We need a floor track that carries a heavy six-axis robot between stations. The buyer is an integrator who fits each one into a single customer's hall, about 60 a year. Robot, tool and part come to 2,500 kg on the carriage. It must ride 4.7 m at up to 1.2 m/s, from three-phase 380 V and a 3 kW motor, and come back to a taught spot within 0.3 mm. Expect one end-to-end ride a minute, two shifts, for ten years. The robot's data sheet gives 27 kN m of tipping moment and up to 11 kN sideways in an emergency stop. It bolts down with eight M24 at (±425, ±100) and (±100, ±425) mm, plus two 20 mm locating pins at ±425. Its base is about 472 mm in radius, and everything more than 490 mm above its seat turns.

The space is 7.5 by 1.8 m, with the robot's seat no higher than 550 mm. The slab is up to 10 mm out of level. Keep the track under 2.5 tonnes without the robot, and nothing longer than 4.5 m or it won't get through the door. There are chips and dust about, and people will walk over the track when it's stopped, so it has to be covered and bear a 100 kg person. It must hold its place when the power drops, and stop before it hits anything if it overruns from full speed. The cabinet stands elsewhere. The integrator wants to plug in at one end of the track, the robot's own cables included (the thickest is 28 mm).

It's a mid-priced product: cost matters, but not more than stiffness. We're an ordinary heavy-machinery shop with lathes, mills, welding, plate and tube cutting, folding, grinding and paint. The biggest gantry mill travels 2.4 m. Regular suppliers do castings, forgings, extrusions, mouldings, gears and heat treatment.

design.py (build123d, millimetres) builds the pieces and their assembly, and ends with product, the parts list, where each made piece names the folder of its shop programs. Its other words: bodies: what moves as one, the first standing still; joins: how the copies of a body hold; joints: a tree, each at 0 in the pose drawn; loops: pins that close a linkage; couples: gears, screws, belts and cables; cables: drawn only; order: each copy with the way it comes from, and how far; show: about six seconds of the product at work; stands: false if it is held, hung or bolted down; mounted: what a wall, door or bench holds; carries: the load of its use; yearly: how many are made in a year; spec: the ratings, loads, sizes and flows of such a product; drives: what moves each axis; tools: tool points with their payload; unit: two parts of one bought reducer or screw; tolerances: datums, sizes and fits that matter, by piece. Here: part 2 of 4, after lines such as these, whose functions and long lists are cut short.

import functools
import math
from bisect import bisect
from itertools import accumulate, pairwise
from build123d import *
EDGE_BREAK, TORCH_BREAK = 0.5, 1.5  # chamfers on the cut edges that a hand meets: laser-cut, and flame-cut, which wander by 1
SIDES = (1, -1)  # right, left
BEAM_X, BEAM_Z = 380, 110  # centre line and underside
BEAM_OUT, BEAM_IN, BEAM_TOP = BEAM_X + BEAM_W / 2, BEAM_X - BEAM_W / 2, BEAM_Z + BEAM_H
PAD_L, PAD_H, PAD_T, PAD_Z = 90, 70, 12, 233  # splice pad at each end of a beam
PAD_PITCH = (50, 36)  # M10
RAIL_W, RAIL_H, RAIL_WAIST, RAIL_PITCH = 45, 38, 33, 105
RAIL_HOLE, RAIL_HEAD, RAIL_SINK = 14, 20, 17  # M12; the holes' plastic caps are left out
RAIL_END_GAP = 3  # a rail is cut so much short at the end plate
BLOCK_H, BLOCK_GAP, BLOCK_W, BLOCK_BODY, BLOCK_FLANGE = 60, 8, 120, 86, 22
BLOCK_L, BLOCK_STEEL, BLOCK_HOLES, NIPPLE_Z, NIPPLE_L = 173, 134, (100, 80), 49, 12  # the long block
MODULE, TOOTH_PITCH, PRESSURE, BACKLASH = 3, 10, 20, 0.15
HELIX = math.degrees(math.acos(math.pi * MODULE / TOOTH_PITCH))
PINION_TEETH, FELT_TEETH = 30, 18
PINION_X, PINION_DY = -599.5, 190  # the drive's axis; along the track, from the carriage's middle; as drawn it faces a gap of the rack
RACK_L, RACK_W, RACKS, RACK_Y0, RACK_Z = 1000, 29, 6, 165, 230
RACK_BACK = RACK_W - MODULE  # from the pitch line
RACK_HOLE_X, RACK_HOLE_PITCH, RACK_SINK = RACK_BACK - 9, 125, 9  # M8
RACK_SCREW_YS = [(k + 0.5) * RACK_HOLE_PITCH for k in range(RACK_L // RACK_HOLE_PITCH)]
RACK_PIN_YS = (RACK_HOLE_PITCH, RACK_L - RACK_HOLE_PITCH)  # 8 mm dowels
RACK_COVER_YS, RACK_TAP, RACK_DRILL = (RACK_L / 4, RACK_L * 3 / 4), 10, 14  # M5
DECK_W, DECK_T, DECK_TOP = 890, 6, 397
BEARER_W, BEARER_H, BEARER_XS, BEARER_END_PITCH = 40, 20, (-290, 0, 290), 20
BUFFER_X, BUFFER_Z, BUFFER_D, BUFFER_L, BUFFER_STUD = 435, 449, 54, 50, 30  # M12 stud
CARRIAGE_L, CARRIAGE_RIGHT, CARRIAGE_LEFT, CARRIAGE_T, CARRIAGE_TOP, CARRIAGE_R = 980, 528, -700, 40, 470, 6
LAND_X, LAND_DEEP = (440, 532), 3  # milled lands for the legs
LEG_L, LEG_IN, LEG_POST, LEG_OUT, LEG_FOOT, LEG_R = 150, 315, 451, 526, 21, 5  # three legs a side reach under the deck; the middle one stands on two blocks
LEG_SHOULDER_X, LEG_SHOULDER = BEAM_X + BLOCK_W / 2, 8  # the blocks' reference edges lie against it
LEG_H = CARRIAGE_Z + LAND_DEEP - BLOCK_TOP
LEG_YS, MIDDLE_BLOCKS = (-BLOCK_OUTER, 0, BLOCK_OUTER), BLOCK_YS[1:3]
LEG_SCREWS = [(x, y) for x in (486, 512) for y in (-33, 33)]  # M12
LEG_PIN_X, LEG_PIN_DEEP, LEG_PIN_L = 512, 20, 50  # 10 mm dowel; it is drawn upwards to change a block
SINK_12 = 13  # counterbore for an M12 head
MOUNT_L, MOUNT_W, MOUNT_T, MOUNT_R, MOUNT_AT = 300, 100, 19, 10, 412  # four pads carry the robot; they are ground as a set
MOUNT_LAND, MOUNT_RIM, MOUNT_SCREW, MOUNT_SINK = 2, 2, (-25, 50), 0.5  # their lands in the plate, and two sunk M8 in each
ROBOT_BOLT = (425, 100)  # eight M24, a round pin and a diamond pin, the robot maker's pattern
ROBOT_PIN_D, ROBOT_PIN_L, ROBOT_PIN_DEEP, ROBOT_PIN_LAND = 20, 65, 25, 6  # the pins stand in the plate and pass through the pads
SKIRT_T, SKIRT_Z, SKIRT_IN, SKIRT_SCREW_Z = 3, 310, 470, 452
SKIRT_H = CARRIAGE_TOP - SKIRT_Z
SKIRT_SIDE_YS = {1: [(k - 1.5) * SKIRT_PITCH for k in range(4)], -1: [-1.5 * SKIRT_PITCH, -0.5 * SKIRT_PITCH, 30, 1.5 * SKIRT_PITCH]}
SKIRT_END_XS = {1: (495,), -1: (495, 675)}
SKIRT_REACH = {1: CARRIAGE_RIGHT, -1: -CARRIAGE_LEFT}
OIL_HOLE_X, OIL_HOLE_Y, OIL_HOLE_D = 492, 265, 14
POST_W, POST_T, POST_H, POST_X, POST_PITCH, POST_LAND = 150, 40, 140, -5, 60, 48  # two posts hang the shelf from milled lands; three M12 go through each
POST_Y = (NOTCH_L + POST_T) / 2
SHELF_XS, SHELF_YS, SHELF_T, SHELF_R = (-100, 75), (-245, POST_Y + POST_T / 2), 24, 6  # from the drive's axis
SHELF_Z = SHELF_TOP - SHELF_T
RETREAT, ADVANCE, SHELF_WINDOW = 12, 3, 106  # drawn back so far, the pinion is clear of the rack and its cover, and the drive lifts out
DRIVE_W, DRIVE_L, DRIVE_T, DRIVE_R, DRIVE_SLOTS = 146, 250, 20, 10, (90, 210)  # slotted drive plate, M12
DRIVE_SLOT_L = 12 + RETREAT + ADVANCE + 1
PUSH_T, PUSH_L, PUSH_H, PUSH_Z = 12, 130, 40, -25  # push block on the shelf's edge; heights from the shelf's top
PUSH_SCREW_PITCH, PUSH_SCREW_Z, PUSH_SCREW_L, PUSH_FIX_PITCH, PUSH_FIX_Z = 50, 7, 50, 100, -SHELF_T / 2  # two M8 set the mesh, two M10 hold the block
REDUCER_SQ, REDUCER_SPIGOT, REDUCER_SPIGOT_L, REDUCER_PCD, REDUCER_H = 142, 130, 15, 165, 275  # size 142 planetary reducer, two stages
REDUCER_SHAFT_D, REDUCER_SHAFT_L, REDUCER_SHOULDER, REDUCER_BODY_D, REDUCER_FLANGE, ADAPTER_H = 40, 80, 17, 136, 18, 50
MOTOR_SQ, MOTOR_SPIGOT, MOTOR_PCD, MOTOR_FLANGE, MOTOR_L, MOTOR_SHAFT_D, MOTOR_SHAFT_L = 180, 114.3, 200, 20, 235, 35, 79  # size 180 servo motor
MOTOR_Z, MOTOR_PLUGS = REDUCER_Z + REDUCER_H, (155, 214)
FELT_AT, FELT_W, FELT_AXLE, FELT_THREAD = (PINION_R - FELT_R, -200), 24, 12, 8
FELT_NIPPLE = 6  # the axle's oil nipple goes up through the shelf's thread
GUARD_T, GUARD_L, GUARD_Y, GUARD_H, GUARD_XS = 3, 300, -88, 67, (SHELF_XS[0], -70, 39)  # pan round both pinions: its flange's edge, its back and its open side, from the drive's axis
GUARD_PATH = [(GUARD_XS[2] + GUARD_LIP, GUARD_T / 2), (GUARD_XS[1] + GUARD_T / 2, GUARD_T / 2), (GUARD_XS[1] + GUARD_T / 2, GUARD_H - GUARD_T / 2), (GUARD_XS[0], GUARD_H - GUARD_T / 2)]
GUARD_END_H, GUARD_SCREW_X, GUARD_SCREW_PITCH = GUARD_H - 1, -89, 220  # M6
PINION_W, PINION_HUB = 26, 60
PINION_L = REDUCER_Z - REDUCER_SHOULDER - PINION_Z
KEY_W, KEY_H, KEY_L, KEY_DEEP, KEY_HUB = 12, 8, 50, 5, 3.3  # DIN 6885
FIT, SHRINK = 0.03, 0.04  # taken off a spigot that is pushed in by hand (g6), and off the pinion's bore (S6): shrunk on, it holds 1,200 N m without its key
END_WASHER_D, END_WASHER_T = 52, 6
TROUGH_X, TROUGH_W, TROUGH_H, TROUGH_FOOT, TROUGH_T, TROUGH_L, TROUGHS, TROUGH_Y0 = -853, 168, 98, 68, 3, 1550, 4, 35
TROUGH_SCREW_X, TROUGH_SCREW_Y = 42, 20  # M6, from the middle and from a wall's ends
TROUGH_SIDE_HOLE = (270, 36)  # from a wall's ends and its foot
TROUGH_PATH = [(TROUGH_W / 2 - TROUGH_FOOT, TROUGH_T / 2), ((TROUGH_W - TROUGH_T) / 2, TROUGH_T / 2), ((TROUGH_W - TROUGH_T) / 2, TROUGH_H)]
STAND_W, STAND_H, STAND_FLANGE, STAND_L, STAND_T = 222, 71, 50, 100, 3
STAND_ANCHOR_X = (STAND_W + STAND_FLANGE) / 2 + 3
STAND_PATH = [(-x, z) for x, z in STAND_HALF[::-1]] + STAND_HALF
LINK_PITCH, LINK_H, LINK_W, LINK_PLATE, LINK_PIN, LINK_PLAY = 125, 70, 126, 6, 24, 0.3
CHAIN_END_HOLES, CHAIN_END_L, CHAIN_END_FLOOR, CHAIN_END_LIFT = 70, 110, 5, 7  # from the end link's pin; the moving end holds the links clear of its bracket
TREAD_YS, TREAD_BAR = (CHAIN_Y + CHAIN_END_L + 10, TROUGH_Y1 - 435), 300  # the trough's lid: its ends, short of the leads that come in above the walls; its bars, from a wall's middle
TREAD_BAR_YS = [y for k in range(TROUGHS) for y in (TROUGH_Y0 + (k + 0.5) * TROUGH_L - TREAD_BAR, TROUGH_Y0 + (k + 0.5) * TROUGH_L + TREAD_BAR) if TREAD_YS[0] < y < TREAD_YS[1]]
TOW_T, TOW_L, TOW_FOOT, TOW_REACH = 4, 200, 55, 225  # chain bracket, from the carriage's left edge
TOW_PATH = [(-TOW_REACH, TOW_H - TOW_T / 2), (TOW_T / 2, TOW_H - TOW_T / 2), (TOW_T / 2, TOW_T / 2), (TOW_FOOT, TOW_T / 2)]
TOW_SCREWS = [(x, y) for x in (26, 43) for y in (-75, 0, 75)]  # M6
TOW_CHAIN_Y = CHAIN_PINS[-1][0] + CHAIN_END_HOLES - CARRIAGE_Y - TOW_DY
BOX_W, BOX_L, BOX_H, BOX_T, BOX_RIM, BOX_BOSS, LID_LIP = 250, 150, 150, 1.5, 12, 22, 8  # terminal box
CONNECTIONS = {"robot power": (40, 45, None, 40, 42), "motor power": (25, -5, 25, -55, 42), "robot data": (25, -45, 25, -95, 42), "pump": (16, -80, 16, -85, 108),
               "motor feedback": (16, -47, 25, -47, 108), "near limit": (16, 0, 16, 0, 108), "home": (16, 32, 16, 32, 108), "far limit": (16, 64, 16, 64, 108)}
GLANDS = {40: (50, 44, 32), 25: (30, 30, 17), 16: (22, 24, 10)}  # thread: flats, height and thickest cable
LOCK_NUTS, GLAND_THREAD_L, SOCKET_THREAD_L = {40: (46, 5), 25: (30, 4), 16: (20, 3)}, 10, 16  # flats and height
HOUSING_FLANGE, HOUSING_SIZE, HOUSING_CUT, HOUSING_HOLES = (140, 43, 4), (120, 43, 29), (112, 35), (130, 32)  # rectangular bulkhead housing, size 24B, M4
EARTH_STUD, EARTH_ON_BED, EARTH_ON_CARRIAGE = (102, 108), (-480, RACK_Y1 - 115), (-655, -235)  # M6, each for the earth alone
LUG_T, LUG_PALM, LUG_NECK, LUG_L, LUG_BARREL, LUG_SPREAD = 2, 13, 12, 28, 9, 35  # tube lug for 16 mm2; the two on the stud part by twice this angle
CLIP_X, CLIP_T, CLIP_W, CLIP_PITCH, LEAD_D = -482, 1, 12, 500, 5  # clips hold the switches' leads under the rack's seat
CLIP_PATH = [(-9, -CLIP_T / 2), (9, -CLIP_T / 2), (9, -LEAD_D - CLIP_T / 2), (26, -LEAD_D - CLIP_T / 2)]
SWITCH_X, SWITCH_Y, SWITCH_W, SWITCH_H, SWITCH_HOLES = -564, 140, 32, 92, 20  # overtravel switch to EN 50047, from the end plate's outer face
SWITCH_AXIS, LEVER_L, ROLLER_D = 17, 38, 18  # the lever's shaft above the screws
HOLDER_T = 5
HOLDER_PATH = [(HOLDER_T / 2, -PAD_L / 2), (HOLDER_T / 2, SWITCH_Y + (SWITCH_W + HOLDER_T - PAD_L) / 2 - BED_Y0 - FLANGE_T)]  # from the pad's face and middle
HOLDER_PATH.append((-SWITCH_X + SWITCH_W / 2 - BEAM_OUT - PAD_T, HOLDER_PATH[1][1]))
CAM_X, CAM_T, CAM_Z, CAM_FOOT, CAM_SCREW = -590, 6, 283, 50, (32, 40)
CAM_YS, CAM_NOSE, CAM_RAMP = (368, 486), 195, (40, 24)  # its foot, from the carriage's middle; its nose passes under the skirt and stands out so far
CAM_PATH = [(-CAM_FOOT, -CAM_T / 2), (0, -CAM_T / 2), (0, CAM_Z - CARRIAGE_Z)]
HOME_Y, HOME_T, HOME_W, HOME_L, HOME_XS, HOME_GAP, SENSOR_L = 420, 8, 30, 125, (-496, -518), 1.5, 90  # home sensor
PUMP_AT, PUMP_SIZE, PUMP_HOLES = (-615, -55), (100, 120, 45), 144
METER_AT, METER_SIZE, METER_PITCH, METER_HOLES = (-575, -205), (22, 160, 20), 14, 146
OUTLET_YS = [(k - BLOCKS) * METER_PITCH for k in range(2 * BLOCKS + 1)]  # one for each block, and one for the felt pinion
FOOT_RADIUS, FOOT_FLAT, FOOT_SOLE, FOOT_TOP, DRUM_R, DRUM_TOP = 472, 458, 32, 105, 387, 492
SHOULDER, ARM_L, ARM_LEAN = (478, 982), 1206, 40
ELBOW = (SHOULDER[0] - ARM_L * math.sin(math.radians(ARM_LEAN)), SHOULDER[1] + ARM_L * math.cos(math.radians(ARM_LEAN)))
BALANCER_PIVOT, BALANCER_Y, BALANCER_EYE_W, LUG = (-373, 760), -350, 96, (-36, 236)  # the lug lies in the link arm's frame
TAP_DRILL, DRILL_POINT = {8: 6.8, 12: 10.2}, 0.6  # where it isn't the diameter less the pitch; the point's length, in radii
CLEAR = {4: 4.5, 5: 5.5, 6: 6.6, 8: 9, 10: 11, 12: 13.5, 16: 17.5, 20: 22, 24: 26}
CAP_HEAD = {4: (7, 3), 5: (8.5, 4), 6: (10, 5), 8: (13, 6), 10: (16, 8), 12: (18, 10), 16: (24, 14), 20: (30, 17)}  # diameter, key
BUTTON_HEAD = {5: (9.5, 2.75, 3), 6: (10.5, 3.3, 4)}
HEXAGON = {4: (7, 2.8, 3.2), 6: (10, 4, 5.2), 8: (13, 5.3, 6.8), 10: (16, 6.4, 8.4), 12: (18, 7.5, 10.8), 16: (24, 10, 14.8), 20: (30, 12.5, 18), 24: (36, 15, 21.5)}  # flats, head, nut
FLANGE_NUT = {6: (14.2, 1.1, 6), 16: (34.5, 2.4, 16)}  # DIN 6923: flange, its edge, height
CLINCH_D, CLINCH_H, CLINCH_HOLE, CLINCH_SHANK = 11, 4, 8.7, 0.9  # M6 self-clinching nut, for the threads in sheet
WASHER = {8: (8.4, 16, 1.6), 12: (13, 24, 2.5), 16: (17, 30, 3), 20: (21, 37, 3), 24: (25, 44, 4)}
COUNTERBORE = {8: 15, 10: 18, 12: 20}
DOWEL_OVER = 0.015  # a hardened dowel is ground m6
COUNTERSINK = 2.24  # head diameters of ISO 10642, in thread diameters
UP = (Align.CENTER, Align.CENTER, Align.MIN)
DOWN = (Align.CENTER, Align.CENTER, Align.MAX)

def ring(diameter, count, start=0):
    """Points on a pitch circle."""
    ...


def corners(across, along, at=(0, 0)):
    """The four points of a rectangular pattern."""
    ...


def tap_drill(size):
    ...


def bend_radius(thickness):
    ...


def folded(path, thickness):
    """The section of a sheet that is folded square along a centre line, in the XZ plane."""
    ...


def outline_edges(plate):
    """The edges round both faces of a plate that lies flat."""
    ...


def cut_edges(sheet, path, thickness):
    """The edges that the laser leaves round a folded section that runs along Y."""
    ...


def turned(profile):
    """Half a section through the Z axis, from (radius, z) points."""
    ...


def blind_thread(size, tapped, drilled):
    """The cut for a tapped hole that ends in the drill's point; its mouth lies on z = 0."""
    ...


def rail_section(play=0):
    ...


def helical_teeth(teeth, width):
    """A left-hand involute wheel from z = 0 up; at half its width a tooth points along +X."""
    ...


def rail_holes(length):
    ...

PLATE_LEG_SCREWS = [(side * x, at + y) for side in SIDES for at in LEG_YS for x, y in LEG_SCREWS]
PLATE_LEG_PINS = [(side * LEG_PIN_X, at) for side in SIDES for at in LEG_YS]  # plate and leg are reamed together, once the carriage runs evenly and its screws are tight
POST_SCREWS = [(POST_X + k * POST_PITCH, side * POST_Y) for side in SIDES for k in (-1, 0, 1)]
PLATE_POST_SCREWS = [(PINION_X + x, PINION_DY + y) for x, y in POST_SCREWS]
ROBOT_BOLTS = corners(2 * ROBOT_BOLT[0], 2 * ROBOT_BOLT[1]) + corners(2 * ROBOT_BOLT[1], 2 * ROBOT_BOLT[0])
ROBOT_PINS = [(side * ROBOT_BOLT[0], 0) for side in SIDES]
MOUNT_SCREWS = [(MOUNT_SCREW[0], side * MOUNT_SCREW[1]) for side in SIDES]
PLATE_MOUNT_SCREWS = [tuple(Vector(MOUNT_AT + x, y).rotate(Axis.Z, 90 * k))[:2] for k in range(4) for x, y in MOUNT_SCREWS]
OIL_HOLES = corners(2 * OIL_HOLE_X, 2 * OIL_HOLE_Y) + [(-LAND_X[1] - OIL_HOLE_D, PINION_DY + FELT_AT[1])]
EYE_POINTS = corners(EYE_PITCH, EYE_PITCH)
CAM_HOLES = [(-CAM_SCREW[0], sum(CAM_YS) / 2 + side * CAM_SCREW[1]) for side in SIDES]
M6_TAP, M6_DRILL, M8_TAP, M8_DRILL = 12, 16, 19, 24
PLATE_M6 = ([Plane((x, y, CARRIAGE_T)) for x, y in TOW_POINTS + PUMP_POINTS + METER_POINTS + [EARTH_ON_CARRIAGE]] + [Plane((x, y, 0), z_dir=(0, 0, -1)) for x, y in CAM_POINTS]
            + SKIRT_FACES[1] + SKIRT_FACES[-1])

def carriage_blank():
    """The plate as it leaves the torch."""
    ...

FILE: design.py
def make_carriage_plate():
    land = CARRIAGE_T - MOUNT_LAND
    with BuildPart() as plate:
        extrude(carriage_blank(), amount=CARRIAGE_T)
        chamfer(plate.edges().filter_by(Plane.XY), TORCH_BREAK)
        with Locations(*[(side * sum(LAND_X) / 2, 0) for side in SIDES]):
            Box(LAND_X[1] - LAND_X[0], CARRIAGE_L, LAND_DEEP, align=UP, mode=Mode.SUBTRACT)
        with Locations(*[(CARRIAGE_LEFT, PINION_DY + side * POST_Y) for side in SIDES]):  # lands for the drive's posts
            Box(-LAND_X[1] - CARRIAGE_LEFT, POST_LAND, LAND_DEEP, align=(Align.MIN, Align.CENTER, Align.MIN), mode=Mode.SUBTRACT)
        with BuildSketch(Plane.XY.offset(land)):  # lands for the robot's pads
            with PolarLocations(MOUNT_AT, 4):
                RectangleRounded(MOUNT_W + 2 * MOUNT_RIM, MOUNT_L + 2 * MOUNT_RIM, MOUNT_R + MOUNT_RIM)
        extrude(amount=MOUNT_LAND, mode=Mode.SUBTRACT)
        with Locations(*[(x, y, CARRIAGE_T) for x, y in PLATE_LEG_SCREWS + PLATE_POST_SCREWS]):
            CounterBoreHole(CLEAR[12] / 2, COUNTERBORE[12] / 2, SINK_12)
            Cone(COUNTERBORE[12] / 2, COUNTERBORE[12] / 2 + EDGE_BREAK, EDGE_BREAK, align=DOWN, mode=Mode.SUBTRACT)
        for diameter, points in ((10, PLATE_LEG_PINS), (OIL_HOLE_D, OIL_HOLES), (10, EYE_POINTS)):  # H7, plain, M10
            with Locations(*[(x, y, CARRIAGE_T) for x, y in points]):
                CounterSinkHole(diameter / 2, diameter / 2 + EDGE_BREAK, counter_sink_angle=90)
        with Locations(*ROBOT_BOLTS):  # M24
            Hole(24 / 2)
        with Locations(*[(x, y, land) for x, y in ROBOT_PINS]):  # H7
            Hole(ROBOT_PIN_D / 2, ROBOT_PIN_DEEP)
        with Locations(*[(x, y, land) for x, y in PLATE_MOUNT_SCREWS]):
            add(blind_thread(8, M8_TAP, M8_DRILL), mode=Mode.SUBTRACT)
        with Locations(*PLATE_M6):
            add(blind_thread(6, M6_TAP, M6_DRILL), mode=Mode.SUBTRACT)
    return plate.part


MOUNT_BOLTS = [(ROBOT_BOLT[0] - MOUNT_AT, side * ROBOT_BOLT[1]) for side in SIDES]
MOUNT_PIN = (ROBOT_BOLT[0] - MOUNT_AT, 0)


def make_robot_pad():
    with BuildPart() as pad:
        with BuildSketch():
            RectangleRounded(MOUNT_W, MOUNT_L, MOUNT_R)
            with Locations(*MOUNT_BOLTS):
                Circle(CLEAR[24] / 2, mode=Mode.SUBTRACT)
            with Locations(MOUNT_PIN):
                Circle(CLEAR[ROBOT_PIN_D] / 2, mode=Mode.SUBTRACT)
        extrude(amount=MOUNT_T)
        with Locations(*[(x, y, MOUNT_T) for x, y in MOUNT_SCREWS]):
            CounterSinkHole(CLEAR[8] / 2, COUNTERSINK * 8 / 2 + MOUNT_SINK, counter_sink_angle=90)
    return pad.part


LEG_TAP, LEG_PIN_DRILL = 30, LEG_PIN_DEEP + 2


def block_screws(blocks):
    return [p for y in blocks for p in corners(*BLOCK_HOLES, (BEAM_X, y))]


def leg_length(blocks):
    return LEG_L + blocks[-1] - blocks[0]


def leg(blocks):
    """Joins the guide blocks at these places, under the deck, to the plate above it; X is from the track's middle.."""
    with BuildPart() as dowel_hole:
        revolve(turned([(0, 0), (10 / 2, 0), (10 / 2, -LEG_PIN_DRILL), (0, -LEG_PIN_DRILL - 10 / 2 * DRILL_POINT)]), Axis.Z)
    with BuildPart() as bracket:
        with BuildSketch(Plane.XZ) as section:
            Polygon((LEG_IN, 0), (LEG_SHOULDER_X, 0), (LEG_SHOULDER_X, -LEG_SHOULDER), (LEG_OUT, -LEG_SHOULDER), (LEG_OUT, LEG_H), (LEG_POST, LEG_H),
                    (LEG_POST, LEG_FOOT), (LEG_IN, LEG_FOOT), align=None)
            fillet(section.vertices().sort_by_distance((LEG_POST, LEG_FOOT))[0], LEG_R)
        extrude(amount=leg_length(blocks) / 2, both=True)
        with Locations(*[(x, y, LEG_FOOT) for x, y in block_screws(blocks)]):
            CounterBoreHole(CLEAR[12] / 2, COUNTERBORE[12] / 2, SINK_12)
        with Locations(*[(x, y, LEG_H) for x, y in LEG_SCREWS]):  # M12, drilled right through
            CounterBoreHole(tap_drill(12) / 2, 12 / 2, LEG_TAP)
        with Locations((LEG_PIN_X, 0, LEG_H)):  # 10 H7
            add(dowel_hole.part, mode=Mode.SUBTRACT)
    return bracket.part


def make_leg():
    return leg([0])


def make_middle_leg():
    return leg(MIDDLE_BLOCKS)


def skirt_path(side):
    reach, half = SKIRT_REACH[side] + SKIRT_T / 2, (CARRIAGE_L + SKIRT_T) / 2
    return [(-half, SKIRT_IN), (-half, reach), (half, reach), (half, SKIRT_IN)]


def skirt(side):
    """X runs along the track, Z outwards from its middle, Y up from the screws."""
    with BuildPart() as cover:
        extrude(folded(skirt_path(side), SKIRT_T).moved(Pos(0, CARRIAGE_TOP - SKIRT_SCREW_Z, 0)), amount=SKIRT_H, dir=(0, -1, 0))
        chamfer(cut_edges(cover, skirt_path(side), SKIRT_T), EDGE_BREAK)
        with Locations(*[(side * y, 0) for y in SKIRT_SIDE_YS[side]], *[Plane((0, 0, x), z_dir=(1, 0, 0)) for x in SKIRT_END_XS[side]]):
            Cylinder(CLEAR[6] / 2, 2 * CARRIAGE_L, mode=Mode.SUBTRACT)
    return cover.part


def make_right_skirt():
    return skirt(1)


def make_left_skirt():
    return skirt(-1)


TOW_CHAIN_SCREWS = corners(2 * TROUGH_SCREW_X, 2 * TROUGH_SCREW_Y, (TROUGH_X - CARRIAGE_LEFT, TOW_CHAIN_Y))


def make_chain_bracket():
    with BuildPart() as bracket:
        extrude(folded(TOW_PATH, TOW_T), amount=TOW_L / 2, both=True)
        with Locations(*TOW_SCREWS):
            Hole(CLEAR[6] / 2)
        with Locations(*TOW_CHAIN_SCREWS):
            Hole(CLINCH_HOLE / 2)
    return bracket.part


def make_trip_cam():
    """Y is from the carriage's middle."""
    (run, rise), low, tip = CAM_RAMP, CAM_PATH[-1][1], CARRIAGE_L / 2 + CAM_NOSE
    with BuildPart() as cam:
        extrude(folded(CAM_PATH, CAM_T).moved(Pos(0, CAM_YS[0], 0)), amount=CAM_YS[1] - CAM_YS[0], dir=(0, 1, 0))
        with BuildSketch(Plane.YZ):
            Polygon((CAM_YS[1], low), (tip - run, low), (tip, low + rise), (CAM_YS[1], low + rise), align=None)
        extrude(amount=CAM_T / 2, both=True)
        chamfer(cam.faces().filter_by(Plane.YZ).edges().filter_by_position(Axis.Z, low - 1, low + rise + 1), EDGE_BREAK)  # what stands out under the skirt
        with Locations(*CAM_HOLES):
            Hole(CLEAR[6] / 2)
    return cam.part


# ================================================================ drive
REDUCER_SCREWS, DRIVE_SCREWS = ring(REDUCER_PCD, 4, 45), corners(*DRIVE_SLOTS)
SLOT_CENTRES = corners(*DRIVE_SLOTS, ((DRIVE_SLOT_L - 12) / 2 - ADVANCE, 0))
GUARD_SCREWS = [(GUARD_SCREW_X, GUARD_Y + side * GUARD_SCREW_PITCH / 2) for side in SIDES]
PUSH_FIXINGS = [(side * PUSH_FIX_PITCH / 2, PUSH_FIX_Z) for side in SIDES]  # (y, z)
PUSH_SCREWS = [(side * PUSH_SCREW_PITCH / 2, PUSH_SCREW_Z) for side in SIDES]
SINK_10, M10_TAP, M10_DRILL, LEAD_IN = 11, 21, 27, 0.8


def make_drive_post():
    with BuildPart() as post:
        Box(POST_W, POST_T, POST_H, align=UP)
        with GridLocations(POST_PITCH, 0, 3, 1):
            Hole(CLEAR[12] / 2)
    return post.part


def shelf_blank():
    with BuildSketch() as blank:
        with Locations((SHELF_XS[0], SHELF_YS[0])):
            RectangleRounded(SHELF_XS[1] - SHELF_XS[0], SHELF_YS[1] - SHELF_YS[0], SHELF_R, align=Align.MIN)
        with Locations((-RETREAT / 2, 0)):
            SlotCenterToCenter(RETREAT, SHELF_WINDOW, mode=Mode.SUBTRACT)
    return blank.sketch


def make_drive_shelf():
    """Carries the drive just above the rack, with the felt pinion and the guard under it; the origin is on the drive's axis."""
    with BuildPart() as shelf:
        extrude(shelf_blank(), amount=SHELF_T)
        chamfer(outline_edges(shelf), EDGE_BREAK)
        for size, points in ((12, POST_SCREWS + DRIVE_SCREWS), (FELT_THREAD, [FELT_AT]), (6, GUARD_SCREWS)):
            with Locations(*points):
                Hole(size / 2)
        with Locations(*[Plane((SHELF_XS[0], y, SHELF_T + z), z_dir=(-1, 0, 0)) for y, z in PUSH_FIXINGS]):
            add(blind_thread(10, M10_TAP, M10_DRILL), mode=Mode.SUBTRACT)
    return shelf.part


def make_drive_plate():
    with BuildPart() as plate:
        with BuildSketch():
            RectangleRounded(DRIVE_W, DRIVE_L, DRIVE_R)
            with Locations(*SLOT_CENTRES):
                SlotOverall(DRIVE_SLOT_L, CLEAR[12], mode=Mode.SUBTRACT)
            Circle(REDUCER_SPIGOT / 2, mode=Mode.SUBTRACT)  # H7
        extrude(amount=DRIVE_T)
        chamfer(plate.edges().filter_by(GeomType.CIRCLE).group_by(SortBy.RADIUS)[-1].sort_by(Axis.Z)[-1], LEAD_IN)
        with Locations(*[Plane((x, y, 0), z_dir=(0, 0, -1)) for x, y in REDUCER_SCREWS]):
            CounterBoreHole(CLEAR[10] / 2, COUNTERBORE[10] / 2, SINK_10)
    return plate.part


def make_push_block():
    """x = 0 lies on the shelf's edge, z = 0 level with its top."""
    with BuildPart() as block:
        with Locations((0, 0, PUSH_Z)):
            Box(PUSH_T, PUSH_L, PUSH_H, align=(Align.MAX, Align.CENTER, Align.MIN))
        for diameter, points in ((CLEAR[10], PUSH_FIXINGS), (8, PUSH_SCREWS)):  # plain, and M8
            with Locations(*[Plane((0, y, z), z_dir=(1, 0, 0)) for y, z in points]):
                Hole(diameter / 2)
    return block.part


GUARD_BEND = bend_radius(GUARD_T) + GUARD_T  # outside radius; the floor is flat inside it
GUARD_ENDS = [(side * (GUARD_L - GUARD_T) / 2, z) for side, z in ((-1, GUARD_END_H), (-1, GUARD_T / 2), (1, GUARD_T / 2), (1, GUARD_END_H))]


def make_pinion_guard():
    """Open towards the rack only; Y is from its own middle.."""
    with BuildPart() as guard:
        extrude(folded(GUARD_PATH, GUARD_T), amount=GUARD_L / 2 - GUARD_BEND, both=True)
        extrude(folded(GUARD_ENDS, GUARD_T).moved(Location((GUARD_XS[2], 0, 0), (0, 0, 90))), amount=GUARD_XS[2] - GUARD_XS[1] - GUARD_BEND, dir=(-1, 0, 0))
        with Locations(*[(x, y - GUARD_Y) for x, y in GUARD_SCREWS]):
            Hole(CLEAR[6] / 2)
    return guard.part


def make_pinion_washer():
    with BuildPart() as washer:
        Cylinder(END_WASHER_D / 2, END_WASHER_T, align=UP)
        Hole(CLEAR[16] / 2)
    return washer.part


# ================================================================ trough and switch brackets
TROUGH_HOLES = [(TROUGH_SCREW_X, side * (TROUGH_L / 2 - TROUGH_SCREW_Y)) for side in SIDES]
TROUGH_CHAIN_HOLES = [(TROUGH_SCREW_X, side * TROUGH_SCREW_Y) for side in SIDES]  # for the chain's fixed end
TROUGH_WALL_HOLES = [(y, z) for _, y in TROUGH_HOLES for z in (TROUGH_H * 0.25, TROUGH_H * 0.7)]  # for fish plates on long tracks
TROUGH_WALL_HOLES += [(side * (TROUGH_L / 2 - TROUGH_SIDE_HOLE[0]), TROUGH_SIDE_HOLE[1]) for side in SIDES]
TROUGH_WALL_HOLES += [(side * TREAD_BAR, TROUGH_H - BEARER_H / 2) for side in SIDES]  # for the lid's bars
TROUGH_MOUTHS = [Plane((TROUGH_PATH[-1][0] + side * TROUGH_T / 2, y, z), z_dir=(side, 0, 0)) for side in SIDES for y, z in TROUGH_WALL_HOLES]


def make_trough_wall():
    """X is from the trough's middle."""
    with BuildPart() as wall:
        extrude(folded(TROUGH_PATH, TROUGH_T), amount=(TROUGH_L - 1) / 2, both=True)
        chamfer(cut_edges(wall, TROUGH_PATH, TROUGH_T), EDGE_BREAK)
        with Locations(*TROUGH_HOLES):
            Hole(CLEAR[6] / 2)
        with Locations(*TROUGH_CHAIN_HOLES):
            Hole(CLINCH_HOLE / 2)
        with Locations(*TROUGH_MOUTHS):
            CounterSinkHole(CLEAR[6] / 2, CLEAR[6] / 2 + EDGE_BREAK, TROUGH_T, counter_sink_angle=90)
    return wall.part


STAND_NUTS = corners(2 * TROUGH_SCREW_X, 2 * TROUGH_SCREW_Y)


def make_trough_stand():
    with BuildPart() as stand:
        extrude(folded(STAND_PATH, STAND_T), amount=STAND_L / 2, both=True)
        chamfer(cut_edges(stand, STAND_PATH, STAND_T), EDGE_BREAK)
        with Locations(*STAND_NUTS):
            Hole(CLINCH_HOLE / 2)
        with GridLocations(2 * STAND_ANCHOR_X, 0, 2, 1):
            Hole(CLEAR[8] / 2)
    return stand.part


def make_trough_bar():
    """Lies across the trough under its lid; a length of the deck bearers' bar."""
    length = TROUGH_W - 2 * TROUGH_T
    with BuildPart() as bar:
        Box(length, BEARER_W, BEARER_H, align=UP)
        Hole(6 / 2)  # M6
        with Locations(*[Plane((side * length / 2, 0, BEARER_H / 2), z_dir=(side, 0, 0)) for side in SIDES]):
            add(blind_thread(6, M6_TAP, M6_DRILL), mode=Mode.SUBTRACT)
    return bar.part


def make_trough_lid():
    """Lies on the walls' edges; Y is from its near end."""
    with BuildPart() as lid:
        Box(TROUGH_W, TREAD_YS[1] - TREAD_YS[0], DECK_T, align=(Align.CENTER, Align.MIN, Align.MIN))
        chamfer(outline_edges(lid), EDGE_BREAK)
        with Locations(*[(0, y - TREAD_YS[0]) for y in TREAD_BAR_YS]):
            Hole(CLEAR[6] / 2)
    return lid.part


HOLDER_SCREWS = [(-PAD_PITCH[0] / 2, side * PAD_PITCH[1] / 2) for side in SIDES]
HOLDER_TAPS = [(-SWITCH_X + side * SWITCH_HOLES / 2 - BEAM_OUT - PAD_T, 0, HOLDER_PATH[1][1]) for side in SIDES]


def make_switch_bracket():
    """X stands out from a splice pad, Z runs along the beam."""
    with BuildPart() as bracket:
        extrude(folded(HOLDER_PATH, HOLDER_T), amount=PAD_H / 2, both=True)
        with Locations(*[Plane((HOLDER_T, y, z), z_dir=(1, 0, 0)) for z, y in HOLDER_SCREWS]):
            Hole(CLEAR[10] / 2, HOLDER_T)
        with Locations(*HOLDER_TAPS):  # M4
            Cylinder(4 / 2, 2 * HOLDER_T, mode=Mode.SUBTRACT)
    return bracket.part


def make_sensor_strip():
    """X is from the sensor.."""
    with BuildPart() as strip:
        with BuildSketch():
            with Locations(((HOME_L - HOME_W) / 2, 0)):
                RectangleRounded(HOME_L, HOME_W, 5)
            Circle(12 / 2, mode=Mode.SUBTRACT)  # M12 x 1
            with Locations(*[(x - CAM_X, 0) for x in HOME_XS]):
                Circle(CLEAR[6] / 2, mode=Mode.SUBTRACT)
        extrude(amount=HOME_T)
    return strip.part


# ================================================================ standard parts
def hexagon(flats):
    with BuildSketch() as outline:
        RegularPolygon(flats / 2, 6, major_radius=False)
    return outline.sketch


def make_cap_screw(size, length):
    head, key = CAP_HEAD[size]
    with BuildPart() as screw:
        revolve(turned([(0, -length), (size / 2, -length), (size / 2, 0), (head / 2, 0), (head / 2, size * 0.9), (head / 2 - size * 0.1, size), (0, size)]), Axis.Z)
        extrude(hexagon(key).moved(Pos(0, 0, size)), amount=-size * 0.55, mode=Mode.SUBTRACT)
    return screw.part


def make_button_screw(size, length):
    head, height, key = BUTTON_HEAD[size]
    with BuildPart() as screw:
        revolve(turned([(0, -length), (size / 2, -length), (size / 2, 0), (head / 2, 0), (head / 2, height * 0.2), (head * 0.42, height * 0.65), (head * 0.26, height), (0, height)]), Axis.Z)
        extrude(hexagon(key).moved(Pos(0, 0, height)), amount=-height * 0.6, mode=Mode.SUBTRACT)
    return screw.part


def make_countersunk_screw(size, length):
    head = COUNTERSINK * size / 2
    with BuildPart() as screw:
        revolve(turned([(0, -length), (size / 2, -length), (size / 2, size / 2 - head), (head, 0), (0, 0)]), Axis.Z)
        extrude(hexagon(round(size * 0.62)), amount=-size * 0.4, mode=Mode.SUBTRACT)
    return screw.part


def make_hexagon_bolt(size, length):
    with BuildPart() as bolt:
        extrude(hexagon(HEXAGON[size][0]), amount=HEXAGON[size][1])
        Cylinder(size / 2, length, align=DOWN)
    return bolt.part


def make_nut(size, flats=None, height=None):
    with BuildPart() as nut:
        extrude(hexagon(flats or HEXAGON[size][0]), amount=height or HEXAGON[size][2])
        Hole(size / 2)
    return nut.part


def make_flange_nut(size):
    """The teeth under its flange are left out."""
    flange, edge, height = FLANGE_NUT[size]
    with BuildPart() as nut:
        extrude(hexagon(HEXAGON[size][0]), amount=height)
        Cylinder(flange / 2, edge, align=UP)
        Hole(size / 2)
    return nut.part


def make_clinch_nut(size):
    with BuildPart() as nut:
        Cylinder(CLINCH_D / 2, CLINCH_H, align=UP)
        Cylinder(CLINCH_HOLE / 2, CLINCH_SHANK, align=DOWN)
        Hole(size / 2)
    return nut.part


def make_washer(size):
    bore, outside, thickness = WASHER[size]
    with BuildPart() as washer:
        Cylinder(outside / 2, thickness, align=UP)
        Hole(bore / 2)
    return washer.part


def make_stud(size, length):
    with BuildPart() as stud:
        Cylinder(size / 2, length, align=DOWN)
    return stud.part


def make_dowel(size, length):
    with BuildPart() as pin:
        Cylinder(size / 2, length, align=UP)
        chamfer(pin.edges().filter_by(GeomType.CIRCLE), size / 10)
    return pin.part


def make_pull_dowel(size, length, thread):
    with BuildPart() as pin:
        add(make_dowel(size + DOWEL_OVER, length))
        with Locations((0, 0, length)):  # for the puller
            add(blind_thread(thread, 1.6 * thread, 2.5 * thread), mode=Mode.SUBTRACT)
    return pin.part


def make_robot_diamond_pin():
    """Where it stands in the robot's foot it bears only across the line to the round pin."""
    land, reach = ROBOT_PIN_LAND / 2, ROBOT_PIN_D / 2
    with BuildPart() as pin:
        add(make_pull_dowel(ROBOT_PIN_D, ROBOT_PIN_L, 8))
        with BuildSketch(Plane.XY.offset(ROBOT_PIN_DEEP + MOUNT_T - 2)):
            Polygon((land, reach), (land + reach * math.tan(math.radians(30)), 0), (land, -reach), (reach + 1, -reach), (reach + 1, reach), align=None)
            mirror(about=Plane.YZ)
        extrude(amount=ROBOT_PIN_L, mode=Mode.SUBTRACT)
    return pin.part


def make_anchor(size, grip, height):
    """What stands above the floor of an anchor, with its washer and nut done up."""
    _, outside, thickness = WASHER[size]
    with BuildPart() as anchor:
        Cylinder(size / 2, height, align=UP)
        with Locations((0, 0, grip)):
            Cylinder(outside / 2, thickness, align=UP)
        extrude(hexagon(HEXAGON[size][0]).moved(Pos(0, 0, grip + thickness)), amount=HEXAGON[size][2])
    return anchor.part


def make_ring(bore, outside, width):
    """A bearing ring, seal or lamination stack, standing on z = 0."""
    with BuildPart() as part:
        Cylinder(outside / 2, width, align=UP)
        Hole(bore / 2)
    return part.part


def make_rail(length):
    """Its end towards -Y is the one at the end plate."""
    with BuildPart() as rail:
        extrude(rail_section().moved(Pos(0, length / 2, 0)), amount=length - RAIL_END_GAP, dir=(0, -1, 0))
        with Locations(*[(0, y, RAIL_H) for y in rail_holes(length)]):
            CounterBoreHole(RAIL_HOLE / 2, RAIL_HEAD / 2, RAIL_SINK)
    return rail.part


def make_guide_block():
    with BuildPart() as block:
        with Locations((0, 0, BLOCK_H)):
            Box(BLOCK_BODY, BLOCK_STEEL, BLOCK_H - BLOCK_GAP, align=DOWN)
            Box(BLOCK_W, BLOCK_STEEL, BLOCK_FLANGE, align=DOWN)
        with Locations((0, 0, BLOCK_GAP)):  # end caps with roller returns and wipers
            Box(BLOCK_BODY - 3, BLOCK_L, BLOCK_H - BLOCK_GAP - 3, align=UP)
        with Locations(Plane((0, BLOCK_L / 2, NIPPLE_Z), z_dir=(0, 1, 0))):  # oil fitting
            Cylinder(5, NIPPLE_L, align=UP)
        extrude(rail_section(0.06), amount=BLOCK_L, both=True, mode=Mode.SUBTRACT)
        with Locations(*corners(*BLOCK_HOLES)):  # M12
            Hole(12 / 2)
    return block.part


def make_buffer():
    radius = BUFFER_D / 2
    with BuildPart() as buffer:
        revolve(turned([(0, -BUFFER_STUD), (6, -BUFFER_STUD), (6, 0), (radius, 0), (radius, BUFFER_L * 0.45), (radius - 5, BUFFER_L), (0, BUFFER_L)]), Axis.Z)
        fillet(buffer.edges().group_by(Axis.Z)[-1], 10)
        with Locations((0, 0, BUFFER_L * 0.45)):  # the groove round its waist
            Torus(radius + 1, 3.5, mode=Mode.SUBTRACT)
    return buffer.part


# ================================================================ rack and pinion, bought hardened and ground
def make_rack():
    """Right-hand teeth towards -X; the pitch line is the Y axis, and a gap lies at each end.."""
    flank = math.tan(math.radians(PRESSURE)) / math.cos(math.radians(HELIX))
    half = lambda depth: TOOTH_PITCH / 4 - depth * flank
    tip, root = -MODULE, 1.25 * MODULE
    teeth = [(x, k * TOOTH_PITCH + side * half(x)) for k in range(-2, RACK_L // TOOTH_PITCH + 3) for x, side in ((tip, -1), (root, -1), (root, 1), (tip, 1))]
    with BuildPart() as rack:
        with BuildSketch(Plane.XY.offset(-1)):
            with Locations((0, (RACK_W / 2 + 1) * math.tan(math.radians(HELIX)))):
                Polygon((RACK_BACK, teeth[0][1]), (RACK_BACK, teeth[-1][1]), *teeth[::-1], align=None)
        extrude(amount=RACK_W + 6, dir=(0, -math.sin(math.radians(HELIX)), math.cos(math.radians(HELIX))))
        Box(3 * RACK_W, RACK_L, RACK_W, align=(Align.CENTER, Align.MIN, Align.MIN), mode=Mode.INTERSECT)
        with Locations(*[(RACK_HOLE_X, y, RACK_W) for y in RACK_SCREW_YS]):
            CounterBoreHole(CLEAR[8] / 2, COUNTERBORE[8] / 2, RACK_SINK)
        with Locations(*[(RACK_HOLE_X, y) for y in RACK_PIN_YS]):  # sold as pilot holes; reamed 8 H7 with the seat
            Hole(8 / 2)
        with Locations(*[(RACK_HOLE_X, y, RACK_W) for y in RACK_COVER_YS]):  # M5
            add(blind_thread(5, RACK_TAP, RACK_DRILL), mode=Mode.SUBTRACT)
    return rack.part

def make_pinion():
    bore = (REDUCER_SHAFT_D - SHRINK) / 2
    with BuildPart() as pinion:
        add(helical_teeth(PINION_TEETH, PINION_W))
        Cylinder(PINION_HUB / 2, PINION_L, align=UP)
        revolve(turned([(0, 0), (bore, 0), (bore, PINION_L - LEAD_IN), (bore + LEAD_IN, PINION_L), (0, PINION_L)]), Axis.Z, mode=Mode.SUBTRACT)
        Box(REDUCER_SHAFT_D / 2 + KEY_HUB, KEY_W, PINION_L, align=(Align.MIN, Align.CENTER, Align.MIN), mode=Mode.SUBTRACT)
    return pinion.part


# ================================================================ reducer and motor, z from their mounting faces
RING_D, SUN_DS, GEAR_ZS, GEAR_WS, PLANET_PIN = 108, (54, 36), (78, 142), (36, 24), 14  # pitch diameters of the output and the input stage; teeth left out
STAGE_RATIOS = [1 + RING_D / sun for sun in SUN_DS]
RATIO = math.prod(STAGE_RATIOS)
PLANET_DS, PLANETS = [(RING_D - sun) / 2 for sun in SUN_DS], [ring((RING_D + sun) / 2, 3) for sun in SUN_DS]
CLAMP_X, CLAMP_Z, CLAMP_GRIP, CLAMP_SLIT = 25, 252, 8, 1.5  # M8 across the coupling's slit
CLAMP_SEAT = Plane((CLAMP_X, -CLAMP_GRIP, CLAMP_Z), z_dir=(0, -1, 0))
MOTOR_SCREWS, MOTOR_TAP, SHAFT_TAP = ring(MOTOR_PCD, 4, 45), 25, 36
# bearings and seal: bore, outside, width; the seal's lip is drawn free
OUTPUT_BEARING, OUTPUT_BEARING_ZS, OUTPUT_SEAL = (55, 90, 23), (0, 41), (52, 72, 8)
CARRIER_BEARING, CARRIER_BEARING_Z, INPUT_BEARING, INPUT_BEARING_Z = (70, 90, 10), 120, (50, 80, 16), 196
MOTOR_BEARING, MOTOR_BEARING_ZS, STATOR, BRAKE, ENCODER = (40, 80, 18), (2, 124), (98, 166, 90), (40, 130, 40), (10, 58, 26)
STATOR_Z, BRAKE_Z, ENCODER_Z = 27, 148, 200
PLUG_THREAD, PLUG_SEAT, PLUG_GRIP, PLUG_AXIS, PLUG_TAIL = 23, MOTOR_SQ / 2 + 10, 10, 26, 48


def stepped(*steps):
    """A turned outline from (radius, start, end) steps that follow each other along Z."""
    return turned([(0, steps[0][1]), *[(radius, z) for radius, start, end in steps for z in (start, end)], (0, steps[-1][2])])


def make_reducer_housing():
    with BuildPart() as housing:
        Cylinder((REDUCER_SPIGOT - FIT) / 2, REDUCER_SPIGOT_L, align=DOWN)
        with BuildSketch():
            RectangleRounded(REDUCER_SQ, REDUCER_SQ, 12)
        extrude(amount=REDUCER_FLANGE)
        Cylinder(REDUCER_BODY_D / 2, REDUCER_H - ADAPTER_H, align=UP)
        with BuildSketch(Plane.XY.offset(REDUCER_H)):
            RectangleRounded(MOTOR_SQ, MOTOR_SQ, 12)
        extrude(amount=-ADAPTER_H)
        revolve(stepped((36, -REDUCER_SPIGOT_L, 0), (45, 0, 23), (40, 23, 41), (45, 41, 64), (RING_D / 2, 64, 116), (42, 116, 120), (45, 120, 130), (RING_D / 2, 130, 190),
                        (36, 190, 196), (40, 196, 212), (50, 212, REDUCER_H - 6), (MOTOR_SPIGOT / 2, REDUCER_H - 6, REDUCER_H)), Axis.Z, mode=Mode.SUBTRACT)
        with Locations(CLAMP_SEAT):  # the way in for the coupling's screw
            Cylinder(7.5, MOTOR_SQ, align=UP, mode=Mode.SUBTRACT)
        with Locations(*[(x, y, REDUCER_FLANGE) for x, y in REDUCER_SCREWS]):  # M10
            Hole(10 / 2, REDUCER_FLANGE)
        with Locations(*[(x, y, REDUCER_H) for x, y in MOTOR_SCREWS]):  # M12
            Hole(12 / 2, MOTOR_TAP)
    return housing.part


def planet_pins(stage):
    with BuildPart() as pins:
        with Locations(*[(x, y, GEAR_ZS[stage] - 1) for x, y in PLANETS[stage]]):
            Cylinder(PLANET_PIN / 2, GEAR_WS[stage] + 2, align=UP)
    return pins.part


def make_reducer_output():
    """The output stage's carrier, its bearings' nut and the keyed shaft."""
    with BuildPart() as output:
        revolve(stepped((REDUCER_SHAFT_D / 2, -REDUCER_SHAFT_L, -REDUCER_SHOULDER), (27.45, -REDUCER_SHOULDER, -5), (32, -5, -0.1), (27.45, -0.1, 64.1), (33, 64.1, 67), (51, 67, GEAR_ZS[0] - 1)), Axis.Z)
        add(planet_pins(0))
        with BuildSketch(Plane.YZ.offset(REDUCER_SHAFT_D / 2 - KEY_DEEP)):
            with Locations((0, -(REDUCER_SHAFT_L + REDUCER_SHOULDER) / 2)):
                SlotOverall(KEY_L, KEY_W, rotation=90)
        extrude(amount=KEY_H)
        with Locations(Plane((0, 0, -REDUCER_SHAFT_L), z_dir=(0, 0, -1))):  # M16 centre hole, DIN 332
            Hole(16 / 2, SHAFT_TAP)
    return output.part


def make_reducer_carrier():
    """The input stage's carrier, and the output stage's sun."""
    with BuildPart() as carrier:
        revolve(stepped((SUN_DS[0] / 2 - 0.2, GEAR_ZS[0], 117), (38, 117, 119.9), (34.95, 119.9, 130.1), (38, 130.1, 133), (48, 133, GEAR_ZS[1] - 1)), Axis.Z)
        add(planet_pins(1))
    return carrier.part


def make_reducer_sun():
    """The input stage's sun, and the clamp coupling that grips the motor's shaft."""
    with BuildPart() as sun:
        revolve(stepped((SUN_DS[1] / 2 - 0.2, GEAR_ZS[1], 186), (29, 186, 195.9), (24.95, 195.9, 212.1), (29, 212.1, 238), (35, 238, REDUCER_H - 8)), Axis.Z)
        with Locations((0, 0, REDUCER_H)):
            Hole(MOTOR_SHAFT_D / 2, MOTOR_SHAFT_L + 1)
        with Locations((0, 0, CLAMP_Z - 13)):  # the slit
            Box(40, CLAMP_SLIT, 30, align=(Align.MIN, Align.CENTER, Align.MIN), mode=Mode.SUBTRACT)
        with Locations(CLAMP_SEAT):
            Cylinder(7, 30, align=UP, mode=Mode.SUBTRACT)
            Hole(CLEAR[8] / 2, CLAMP_GRIP)
            Hole(8 / 2, 40)
    return sun.part


def make_motor_housing():
    with BuildPart() as housing:
        Cylinder((MOTOR_SPIGOT - FIT) / 2, 4, align=DOWN)
        with BuildSketch():
            RectangleRounded(MOTOR_SQ, MOTOR_SQ, 12)
        extrude(amount=MOTOR_FLANGE)
        with BuildSketch():
            Rectangle(MOTOR_SQ, MOTOR_SQ)
            with Locations(*corners(MOTOR_SQ, MOTOR_SQ)):  # room for the screws
                RectangleRounded(62, 62, 12, mode=Mode.SUBTRACT)
        extrude(amount=ENCODER_Z - 4)
        Cylinder(75, MOTOR_L, align=UP)
        with Locations(*[Plane((0, 0, z), z_dir=(-1, 0, 0)) for z in MOTOR_PLUGS]):  # M23 sockets: power with brake, and feedback
            Cylinder(PLUG_THREAD / 2, PLUG_SEAT + PLUG_GRIP, align=UP)
        revolve(stepped((21, -4, 2), (40, 2, 20), (STATOR[1] / 2, 20, 122), (40, 122, 144), (BRAKE[1] / 2, 144, BRAKE_Z + BRAKE[2]), (22, BRAKE_Z + BRAKE[2], ENCODER_Z),
                        (70, ENCODER_Z, MOTOR_L - 4)), Axis.Z, mode=Mode.SUBTRACT)
        with Locations(*MOTOR_SCREWS):
            Hole(CLEAR[12] / 2)
    return housing.part


def make_motor_rotor():
    """Shaft, magnets and brake hub; with the coupling it has a seventh of the full load's inertia."""
    with BuildPart() as rotor:
        revolve(stepped((MOTOR_SHAFT_D / 2, -MOTOR_SHAFT_L, 0), (19.95, 0, 20.1), (24, 20.1, STATOR_Z + 3), (STATOR[0] / 2 - 1, STATOR_Z + 3, STATOR_Z + STATOR[2] - 3),
                        (24, STATOR_Z + STATOR[2] - 3, 123.9), (19.95, 123.9, BRAKE_Z), (19.8, BRAKE_Z, BRAKE_Z + BRAKE[2]), (4.9, BRAKE_Z + BRAKE[2], ENCODER_Z + 20)), Axis.Z)
    return rotor.part


def make_motor_plug():
    """An angled M23 plug: Z points away from its socket, the cable leaves along -Y."""
    with BuildPart() as plug:
        Cylinder(14, PLUG_AXIS + 14, align=UP)
        with Locations(Plane((0, 0, PLUG_AXIS), z_dir=(0, -1, 0))):
            Cylinder(12, PLUG_TAIL, align=UP)
        Cylinder(PLUG_THREAD / 2, PLUG_GRIP, align=UP, mode=Mode.SUBTRACT)
    return plug.part


# ================================================================ lubrication, switches, sockets and chain
def make_felt_pinion():
    with BuildPart() as felt:
        add(helical_teeth(FELT_TEETH, FELT_W))
        Hole(FELT_AXLE / 2)
    return felt.part


FELT_Z = RACK_Z + (RACK_W - FELT_W) / 2
FELT_NECK = SHELF_Z - FELT_Z


def make_felt_axle():
    """The oil comes in at its top; its bore is left out."""
    with BuildPart() as axle:
        revolve(turned([(0, -4), (10, -4), (10, -0.1), (FELT_AXLE / 2 - 0.05, -0.1), (FELT_AXLE / 2 - 0.05, FELT_W + 0.1), (9, FELT_W + 0.1), (9, FELT_NECK), (FELT_THREAD / 2, FELT_NECK),
                        (FELT_THREAD / 2, FELT_NECK + SHELF_T), (FELT_NIPPLE / 2, FELT_NECK + SHELF_T), (FELT_NIPPLE / 2, FELT_NECK + SHELF_T + 10), (0, FELT_NECK + SHELF_T + 10)]), Axis.Z)
    return axle.part


def make_pump():
    with BuildPart() as pump:
        with BuildSketch():
            RectangleRounded(*PUMP_SIZE[:2], 12)
        extrude(amount=PUMP_SIZE[2])
        Box(40, PUMP_HOLES + 18, 4, align=UP)
        Cylinder(44, PUMP_SIZE[2] + 40, align=UP)  # reservoir
        fillet(pump.edges().group_by(Axis.Z)[-1], 14)
        Cylinder(14, PUMP_SIZE[2] + 48, align=UP)  # filler cap
        with GridLocations(0, PUMP_HOLES, 1, 2):
            Hole(CLEAR[6] / 2)
    return pump.part


def make_distributor():
    with BuildPart() as bar:
        Box(*METER_SIZE, align=UP)
        with Locations(*[Plane((METER_SIZE[0] / 2, y, METER_SIZE[2] / 2), z_dir=(1, 0, 0)) for y in OUTLET_YS], Plane((-METER_SIZE[0] / 2, 0, METER_SIZE[2] / 2), z_dir=(-1, 0, 0))):
            Cylinder(5, 16, align=UP)
        with GridLocations(0, METER_HOLES, 1, 2):
            Hole(CLEAR[6] / 2)
    return bar.part


def make_limit_switch():
    """The origin lies midway between its screws; the lever's shaft points along -X."""
    with BuildPart() as switch:
        with Locations((0, 0, SWITCH_AXIS + 12)):
            Box(SWITCH_W, SWITCH_W, SWITCH_H, align=DOWN)
        chamfer(switch.edges().filter_by(Axis.Z), 2)
        with Locations((0, 0, SWITCH_AXIS + 12 - SWITCH_H)):  # cable gland
            Cylinder(9, 14, align=DOWN)
        with Locations(Plane((-SWITCH_W / 2, 0, SWITCH_AXIS), z_dir=(-1, 0, 0))):
            Hole(4, 12)
        with Locations(*[Plane((side * SWITCH_HOLES / 2, 0, 0), z_dir=(0, 1, 0)) for side in SIDES]):
            Cylinder(CLEAR[4] / 2, SWITCH_W, mode=Mode.SUBTRACT)
    return switch.part


def make_limit_lever():
    with BuildPart() as lever:
        with BuildSketch(Plane.YZ.offset(-SWITCH_W / 2 - 0.2)):
            with Locations((0, SWITCH_AXIS + LEVER_L / 2)):
                SlotCenterToCenter(LEVER_L, 12, rotation=90)
        extrude(amount=-5)
        with Locations(Plane((-SWITCH_W / 2 - 1, 0, SWITCH_AXIS), z_dir=(1, 0, 0))):
            Cylinder(3.95, 12.9, align=UP)
        with Locations(Plane((-SWITCH_W / 2 - 5, 0, SWITCH_AXIS + LEVER_L), z_dir=(-1, 0, 0))):
            Cylinder(ROLLER_D / 2, 10, align=UP)
    return lever.part


LID_SCREWS = corners(BOX_W - BOX_BOSS, BOX_L - BOX_BOSS)


def on_box_wall(side, x, z):
    """A plane on the outside of the box's far wall (side 1) or near wall (-1)."""
    return Plane((x, side * BOX_L / 2, z), x_dir=(1, 0, 0), z_dir=(0, side, 0))


GLAND_SEATS = {name: (size, on_box_wall(-1, x, z)) for name, (size, x, _, _, z) in CONNECTIONS.items()}
SOCKET_SEATS = {name: (size, on_box_wall(1, x, z)) for name, (_, _, size, x, z) in CONNECTIONS.items()}
STUD_SEAT = on_box_wall(-1, *EARTH_STUD)


def make_terminal_box():
    """Ordered with its cut-outs; the sealing washers under its four screws are left out."""
    with BuildPart() as box:
        Box(BOX_W, BOX_L, BOX_H, align=UP)
        with Locations((0, 0, BOX_T)):
            Box(BOX_W - 2 * BOX_T, BOX_L - 2 * BOX_T, BOX_H - 2 * BOX_T, align=UP, mode=Mode.SUBTRACT)
            Box(BOX_W - 2 * BOX_RIM, BOX_L - 2 * BOX_RIM, BOX_H, align=UP, mode=Mode.SUBTRACT)
        with Locations(*[(x, y, BOX_H) for x, y in LID_SCREWS]):  # M6
            Box(BOX_BOSS, BOX_BOSS, M6_DRILL, align=DOWN)
            Hole(6 / 2, M6_TAP)
        with Locations(*[(x, y, BOX_T) for x, y in STAND_NUTS]):
            Hole(CLEAR[6] / 2, BOX_T)
        for size, seat in (*GLAND_SEATS.values(), *SOCKET_SEATS.values(), (6, STUD_SEAT)):
            with Locations(seat):
                if size:
                    Hole(size / 2 + 0.2, BOX_T)
                else:
                    Box(*HOUSING_CUT, BOX_T, align=DOWN, mode=Mode.SUBTRACT)
                    with Locations(*corners(*HOUSING_HOLES)):
                        Hole(CLEAR[4] / 2, BOX_T)
    return box.part


def make_box_lid():
    """z = 0 lies on the box; its foamed-in gasket is left out."""
    with BuildPart() as lid:
        with Locations((0, 0, BOX_T)):
            Box(BOX_W + 2 * BOX_T + 1, BOX_L + 2 * BOX_T + 1, LID_LIP + BOX_T, align=DOWN)
        Box(BOX_W + 1, BOX_L + 1, LID_LIP, align=DOWN, mode=Mode.SUBTRACT)
        with Locations(*LID_SCREWS):
            Hole(CLEAR[6] / 2)
    return lid.part


def make_gland(size):
    """Body, seal and dome nut in one, simplified; its hexagon lies on z = 0."""
    flats, height, bore = GLANDS[size]
    with BuildPart() as gland:
        Cylinder(flats * 0.48, height, align=UP)
        fillet(gland.edges().group_by(Axis.Z)[-1], flats * 0.12)
        extrude(hexagon(flats), amount=height * 0.24)
        extrude(hexagon(flats).moved(Pos(0, 0, height * 0.3)), amount=height * 0.34)
        Cylinder(size / 2, GLAND_THREAD_L, align=DOWN)
        Hole(bore / 2)
    return gland.part


def make_socket(size):
    """A bulkhead socket: its collar lies on z = 0, its thread goes down through the wall."""
    with BuildPart() as socket:
        extrude(hexagon(size + 5), amount=5)
        Cylinder(size / 2 - 1, 8 + size / 2, align=UP)
        Cylinder(size / 2, SOCKET_THREAD_L, align=DOWN)
        with Locations((0, 0, 8 + size / 2)):
            Hole(size / 2 - 3, size / 3)
    return socket.part


def make_large_socket():
    """Housing and insert for the robot's motor cable; its flange lies on z = 0."""
    (length, width, height), (cut_l, cut_w) = HOUSING_SIZE, HOUSING_CUT
    with BuildPart() as socket:
        Box(*HOUSING_FLANGE, align=UP)
        with BuildSketch():
            RectangleRounded(length, width, 4)
        extrude(amount=height)
        Box(cut_l - 4, cut_w - 1, SOCKET_THREAD_L, align=DOWN)
        with Locations((0, 0, height)):
            Box(cut_l, cut_w, 8, align=DOWN, mode=Mode.SUBTRACT)
        with Locations(*corners(*HOUSING_HOLES)):
            Hole(CLEAR[4] / 2)
    return socket.part


def make_earth_lug():
    """The palm lies on z = 0; the lead leaves along +X."""
    with BuildPart() as lug:
        with BuildSketch():
            Circle(LUG_PALM / 2)
            Rectangle(LUG_NECK + LUG_T, LUG_BARREL - LUG_T, align=(Align.MIN, Align.CENTER))
            Circle(CLEAR[6] / 2, mode=Mode.SUBTRACT)
        extrude(amount=LUG_T)
        with Locations(Plane((LUG_NECK, 0, LUG_BARREL / 2 + 0.2), z_dir=(1, 0, 0))):
            Cylinder(LUG_BARREL / 2, LUG_L - LUG_NECK, align=UP)
    return lug.part


def make_lead_clip():
    with BuildPart() as clip:
        extrude(folded(CLIP_PATH, CLIP_T), amount=CLIP_W / 2, both=True)
        Hole(CLEAR[6] / 2)
    return clip.part


def link_cheeks(outer, reach, lap):
    """A pair of side plates round a pin at the origin. The outer pair has the holes, the inner pair the pins; reach is how far they run along Y."""
    face = LINK_W / 2 - (0 if outer else LINK_PLATE + LINK_PLAY)
    with BuildPart() as cheeks:
        with BuildSketch(Plane.YZ.offset(face)):
            Circle(LINK_H / 2)
            with Locations((reach / 2, 0)):
                Rectangle(abs(reach), LINK_H)
            if outer:
                Circle(LINK_PIN / 2, mode=Mode.SUBTRACT)
            if lap:
                with Locations((lap, 0)):
                    Circle(LINK_H / 2 + 1, mode=Mode.SUBTRACT)
        extrude(amount=-LINK_PLATE)
        if not outer:
            with Locations(Plane.YZ.offset(face)):
                Cylinder((LINK_PIN - LINK_PLAY) / 2, LINK_PLATE + LINK_PLAY, align=UP)
        mirror(about=Plane.YZ)
    return cheeks.part


LINK_INSIDE = LINK_W - 4 * LINK_PLATE - 2 * LINK_PLAY


def make_chain_link():
    with BuildPart() as link:
        add(link_cheeks(True, LINK_PITCH - 22, LINK_PITCH))
        with Locations((0, LINK_PITCH, 0)):
            add(link_cheeks(False, 22 - LINK_PITCH, -LINK_PITCH))
        with Locations((0, LINK_PITCH / 2, 0)):  # two crossbars above, two below, and a divider between power and signals
            Box(LINK_W, 50, LINK_H - 10)
            Box(LINK_INSIDE, 50, LINK_H - 20, mode=Mode.SUBTRACT)
            Box(LINK_INSIDE, 22, LINK_H, mode=Mode.SUBTRACT)
            Box(3, 50, LINK_H - 10)
    return link.part


def chain_end(outer, lift):
    """An end link; it runs from its pin along +Y and is screwed down through its floor."""
    with BuildPart() as end:
        add(link_cheeks(outer, CHAIN_END_L, 0))
        with Locations((0, CHAIN_END_L, -LINK_H / 2 - lift)):
            Box(LINK_W - (0 if outer else 2 * (LINK_PLATE + LINK_PLAY)), CHAIN_END_L - 40, CHAIN_END_FLOOR + lift, align=(Align.CENTER, Align.MAX, Align.MIN))
        with Locations(*corners(2 * TROUGH_SCREW_X, 2 * TROUGH_SCREW_Y, (0, CHAIN_END_HOLES))):
            Hole(CLEAR[6] / 2)
    return end.part


def make_chain_fixed_end():
    return chain_end(False, 0)


def make_chain_moving_end():
    return chain_end(True, CHAIN_END_LIFT)


# ================================================================ the robot that the track carries; outside only
def across(x, y, z):
    """A plane at that point that faces the near end."""
    return Plane((x, y, z), x_dir=(1, 0, 0), z_dir=(0, -1, 0))


def lengthwise(x, y, z):
    """A plane at that point that faces +X."""
    return Plane((x, y, z), x_dir=(0, 1, 0), z_dir=(1, 0, 0))


ARM_PLANE = Plane((SHOULDER[0], 0, SHOULDER[1]), x_dir=(ELBOW[0] - SHOULDER[0], 0, ELBOW[1] - SHOULDER[1]), z_dir=(0, -1, 0))
LUG_AT = ARM_PLANE.from_local_coords((*LUG, -BALANCER_Y))
BALANCER_WAY = LUG_AT - Vector(BALANCER_PIVOT[0], BALANCER_Y, BALANCER_PIVOT[1])
BALANCER_PLANE = Plane((BALANCER_PIVOT[0], BALANCER_Y, BALANCER_PIVOT[1]), x_dir=BALANCER_WAY, z_dir=(0, -1, 0))


def rounded_drum(radius, start, end, edge):
    with BuildPart() as drum:
        with Locations((0, 0, start)):
            Cylinder(radius, end - start, align=UP)
        fillet(drum.edges().filter_by(GeomType.CIRCLE), edge)
    return drum.part


def make_robot_foot():
    with BuildPart() as foot:
        revolve(turned([(300, 0), (FOOT_RADIUS, 0), (FOOT_RADIUS, FOOT_SOLE + 8), (DRUM_R + 22, FOOT_TOP), (DRUM_R, FOOT_TOP + 8), (300, FOOT_TOP + 8)]), Axis.Z)
        Box(2 * FOOT_FLAT, 2 * FOOT_FLAT, 2 * DRUM_TOP, mode=Mode.INTERSECT)
        with BuildSketch(Plane.XY.offset(FOOT_SOLE)):  # hollows for the bolts
            with PolarLocations(DRUM_R + 68, 4):
                RectangleRounded(120, 290, 28)
        extrude(amount=FOOT_TOP, mode=Mode.SUBTRACT)
        with BuildSketch(*[Rot(0, 0, 45 + 90 * k) * lengthwise(FOOT_RADIUS, 0, FOOT_SOLE + 26).location for k in range(4)]) as forks:  # fork pockets
            Trapezoid(200, 54, 62, rotation=180)
            fillet(forks.vertices(), 10)
        extrude(amount=-130, mode=Mode.SUBTRACT)
        with Locations(*ROBOT_BOLTS):
            Hole(CLEAR[24] / 2)
        with PolarLocations(ROBOT_BOLT[0], 4):  # for the pins, whichever way it faces
            Hole(ROBOT_PIN_D / 2 + 0.03)
    return foot.part
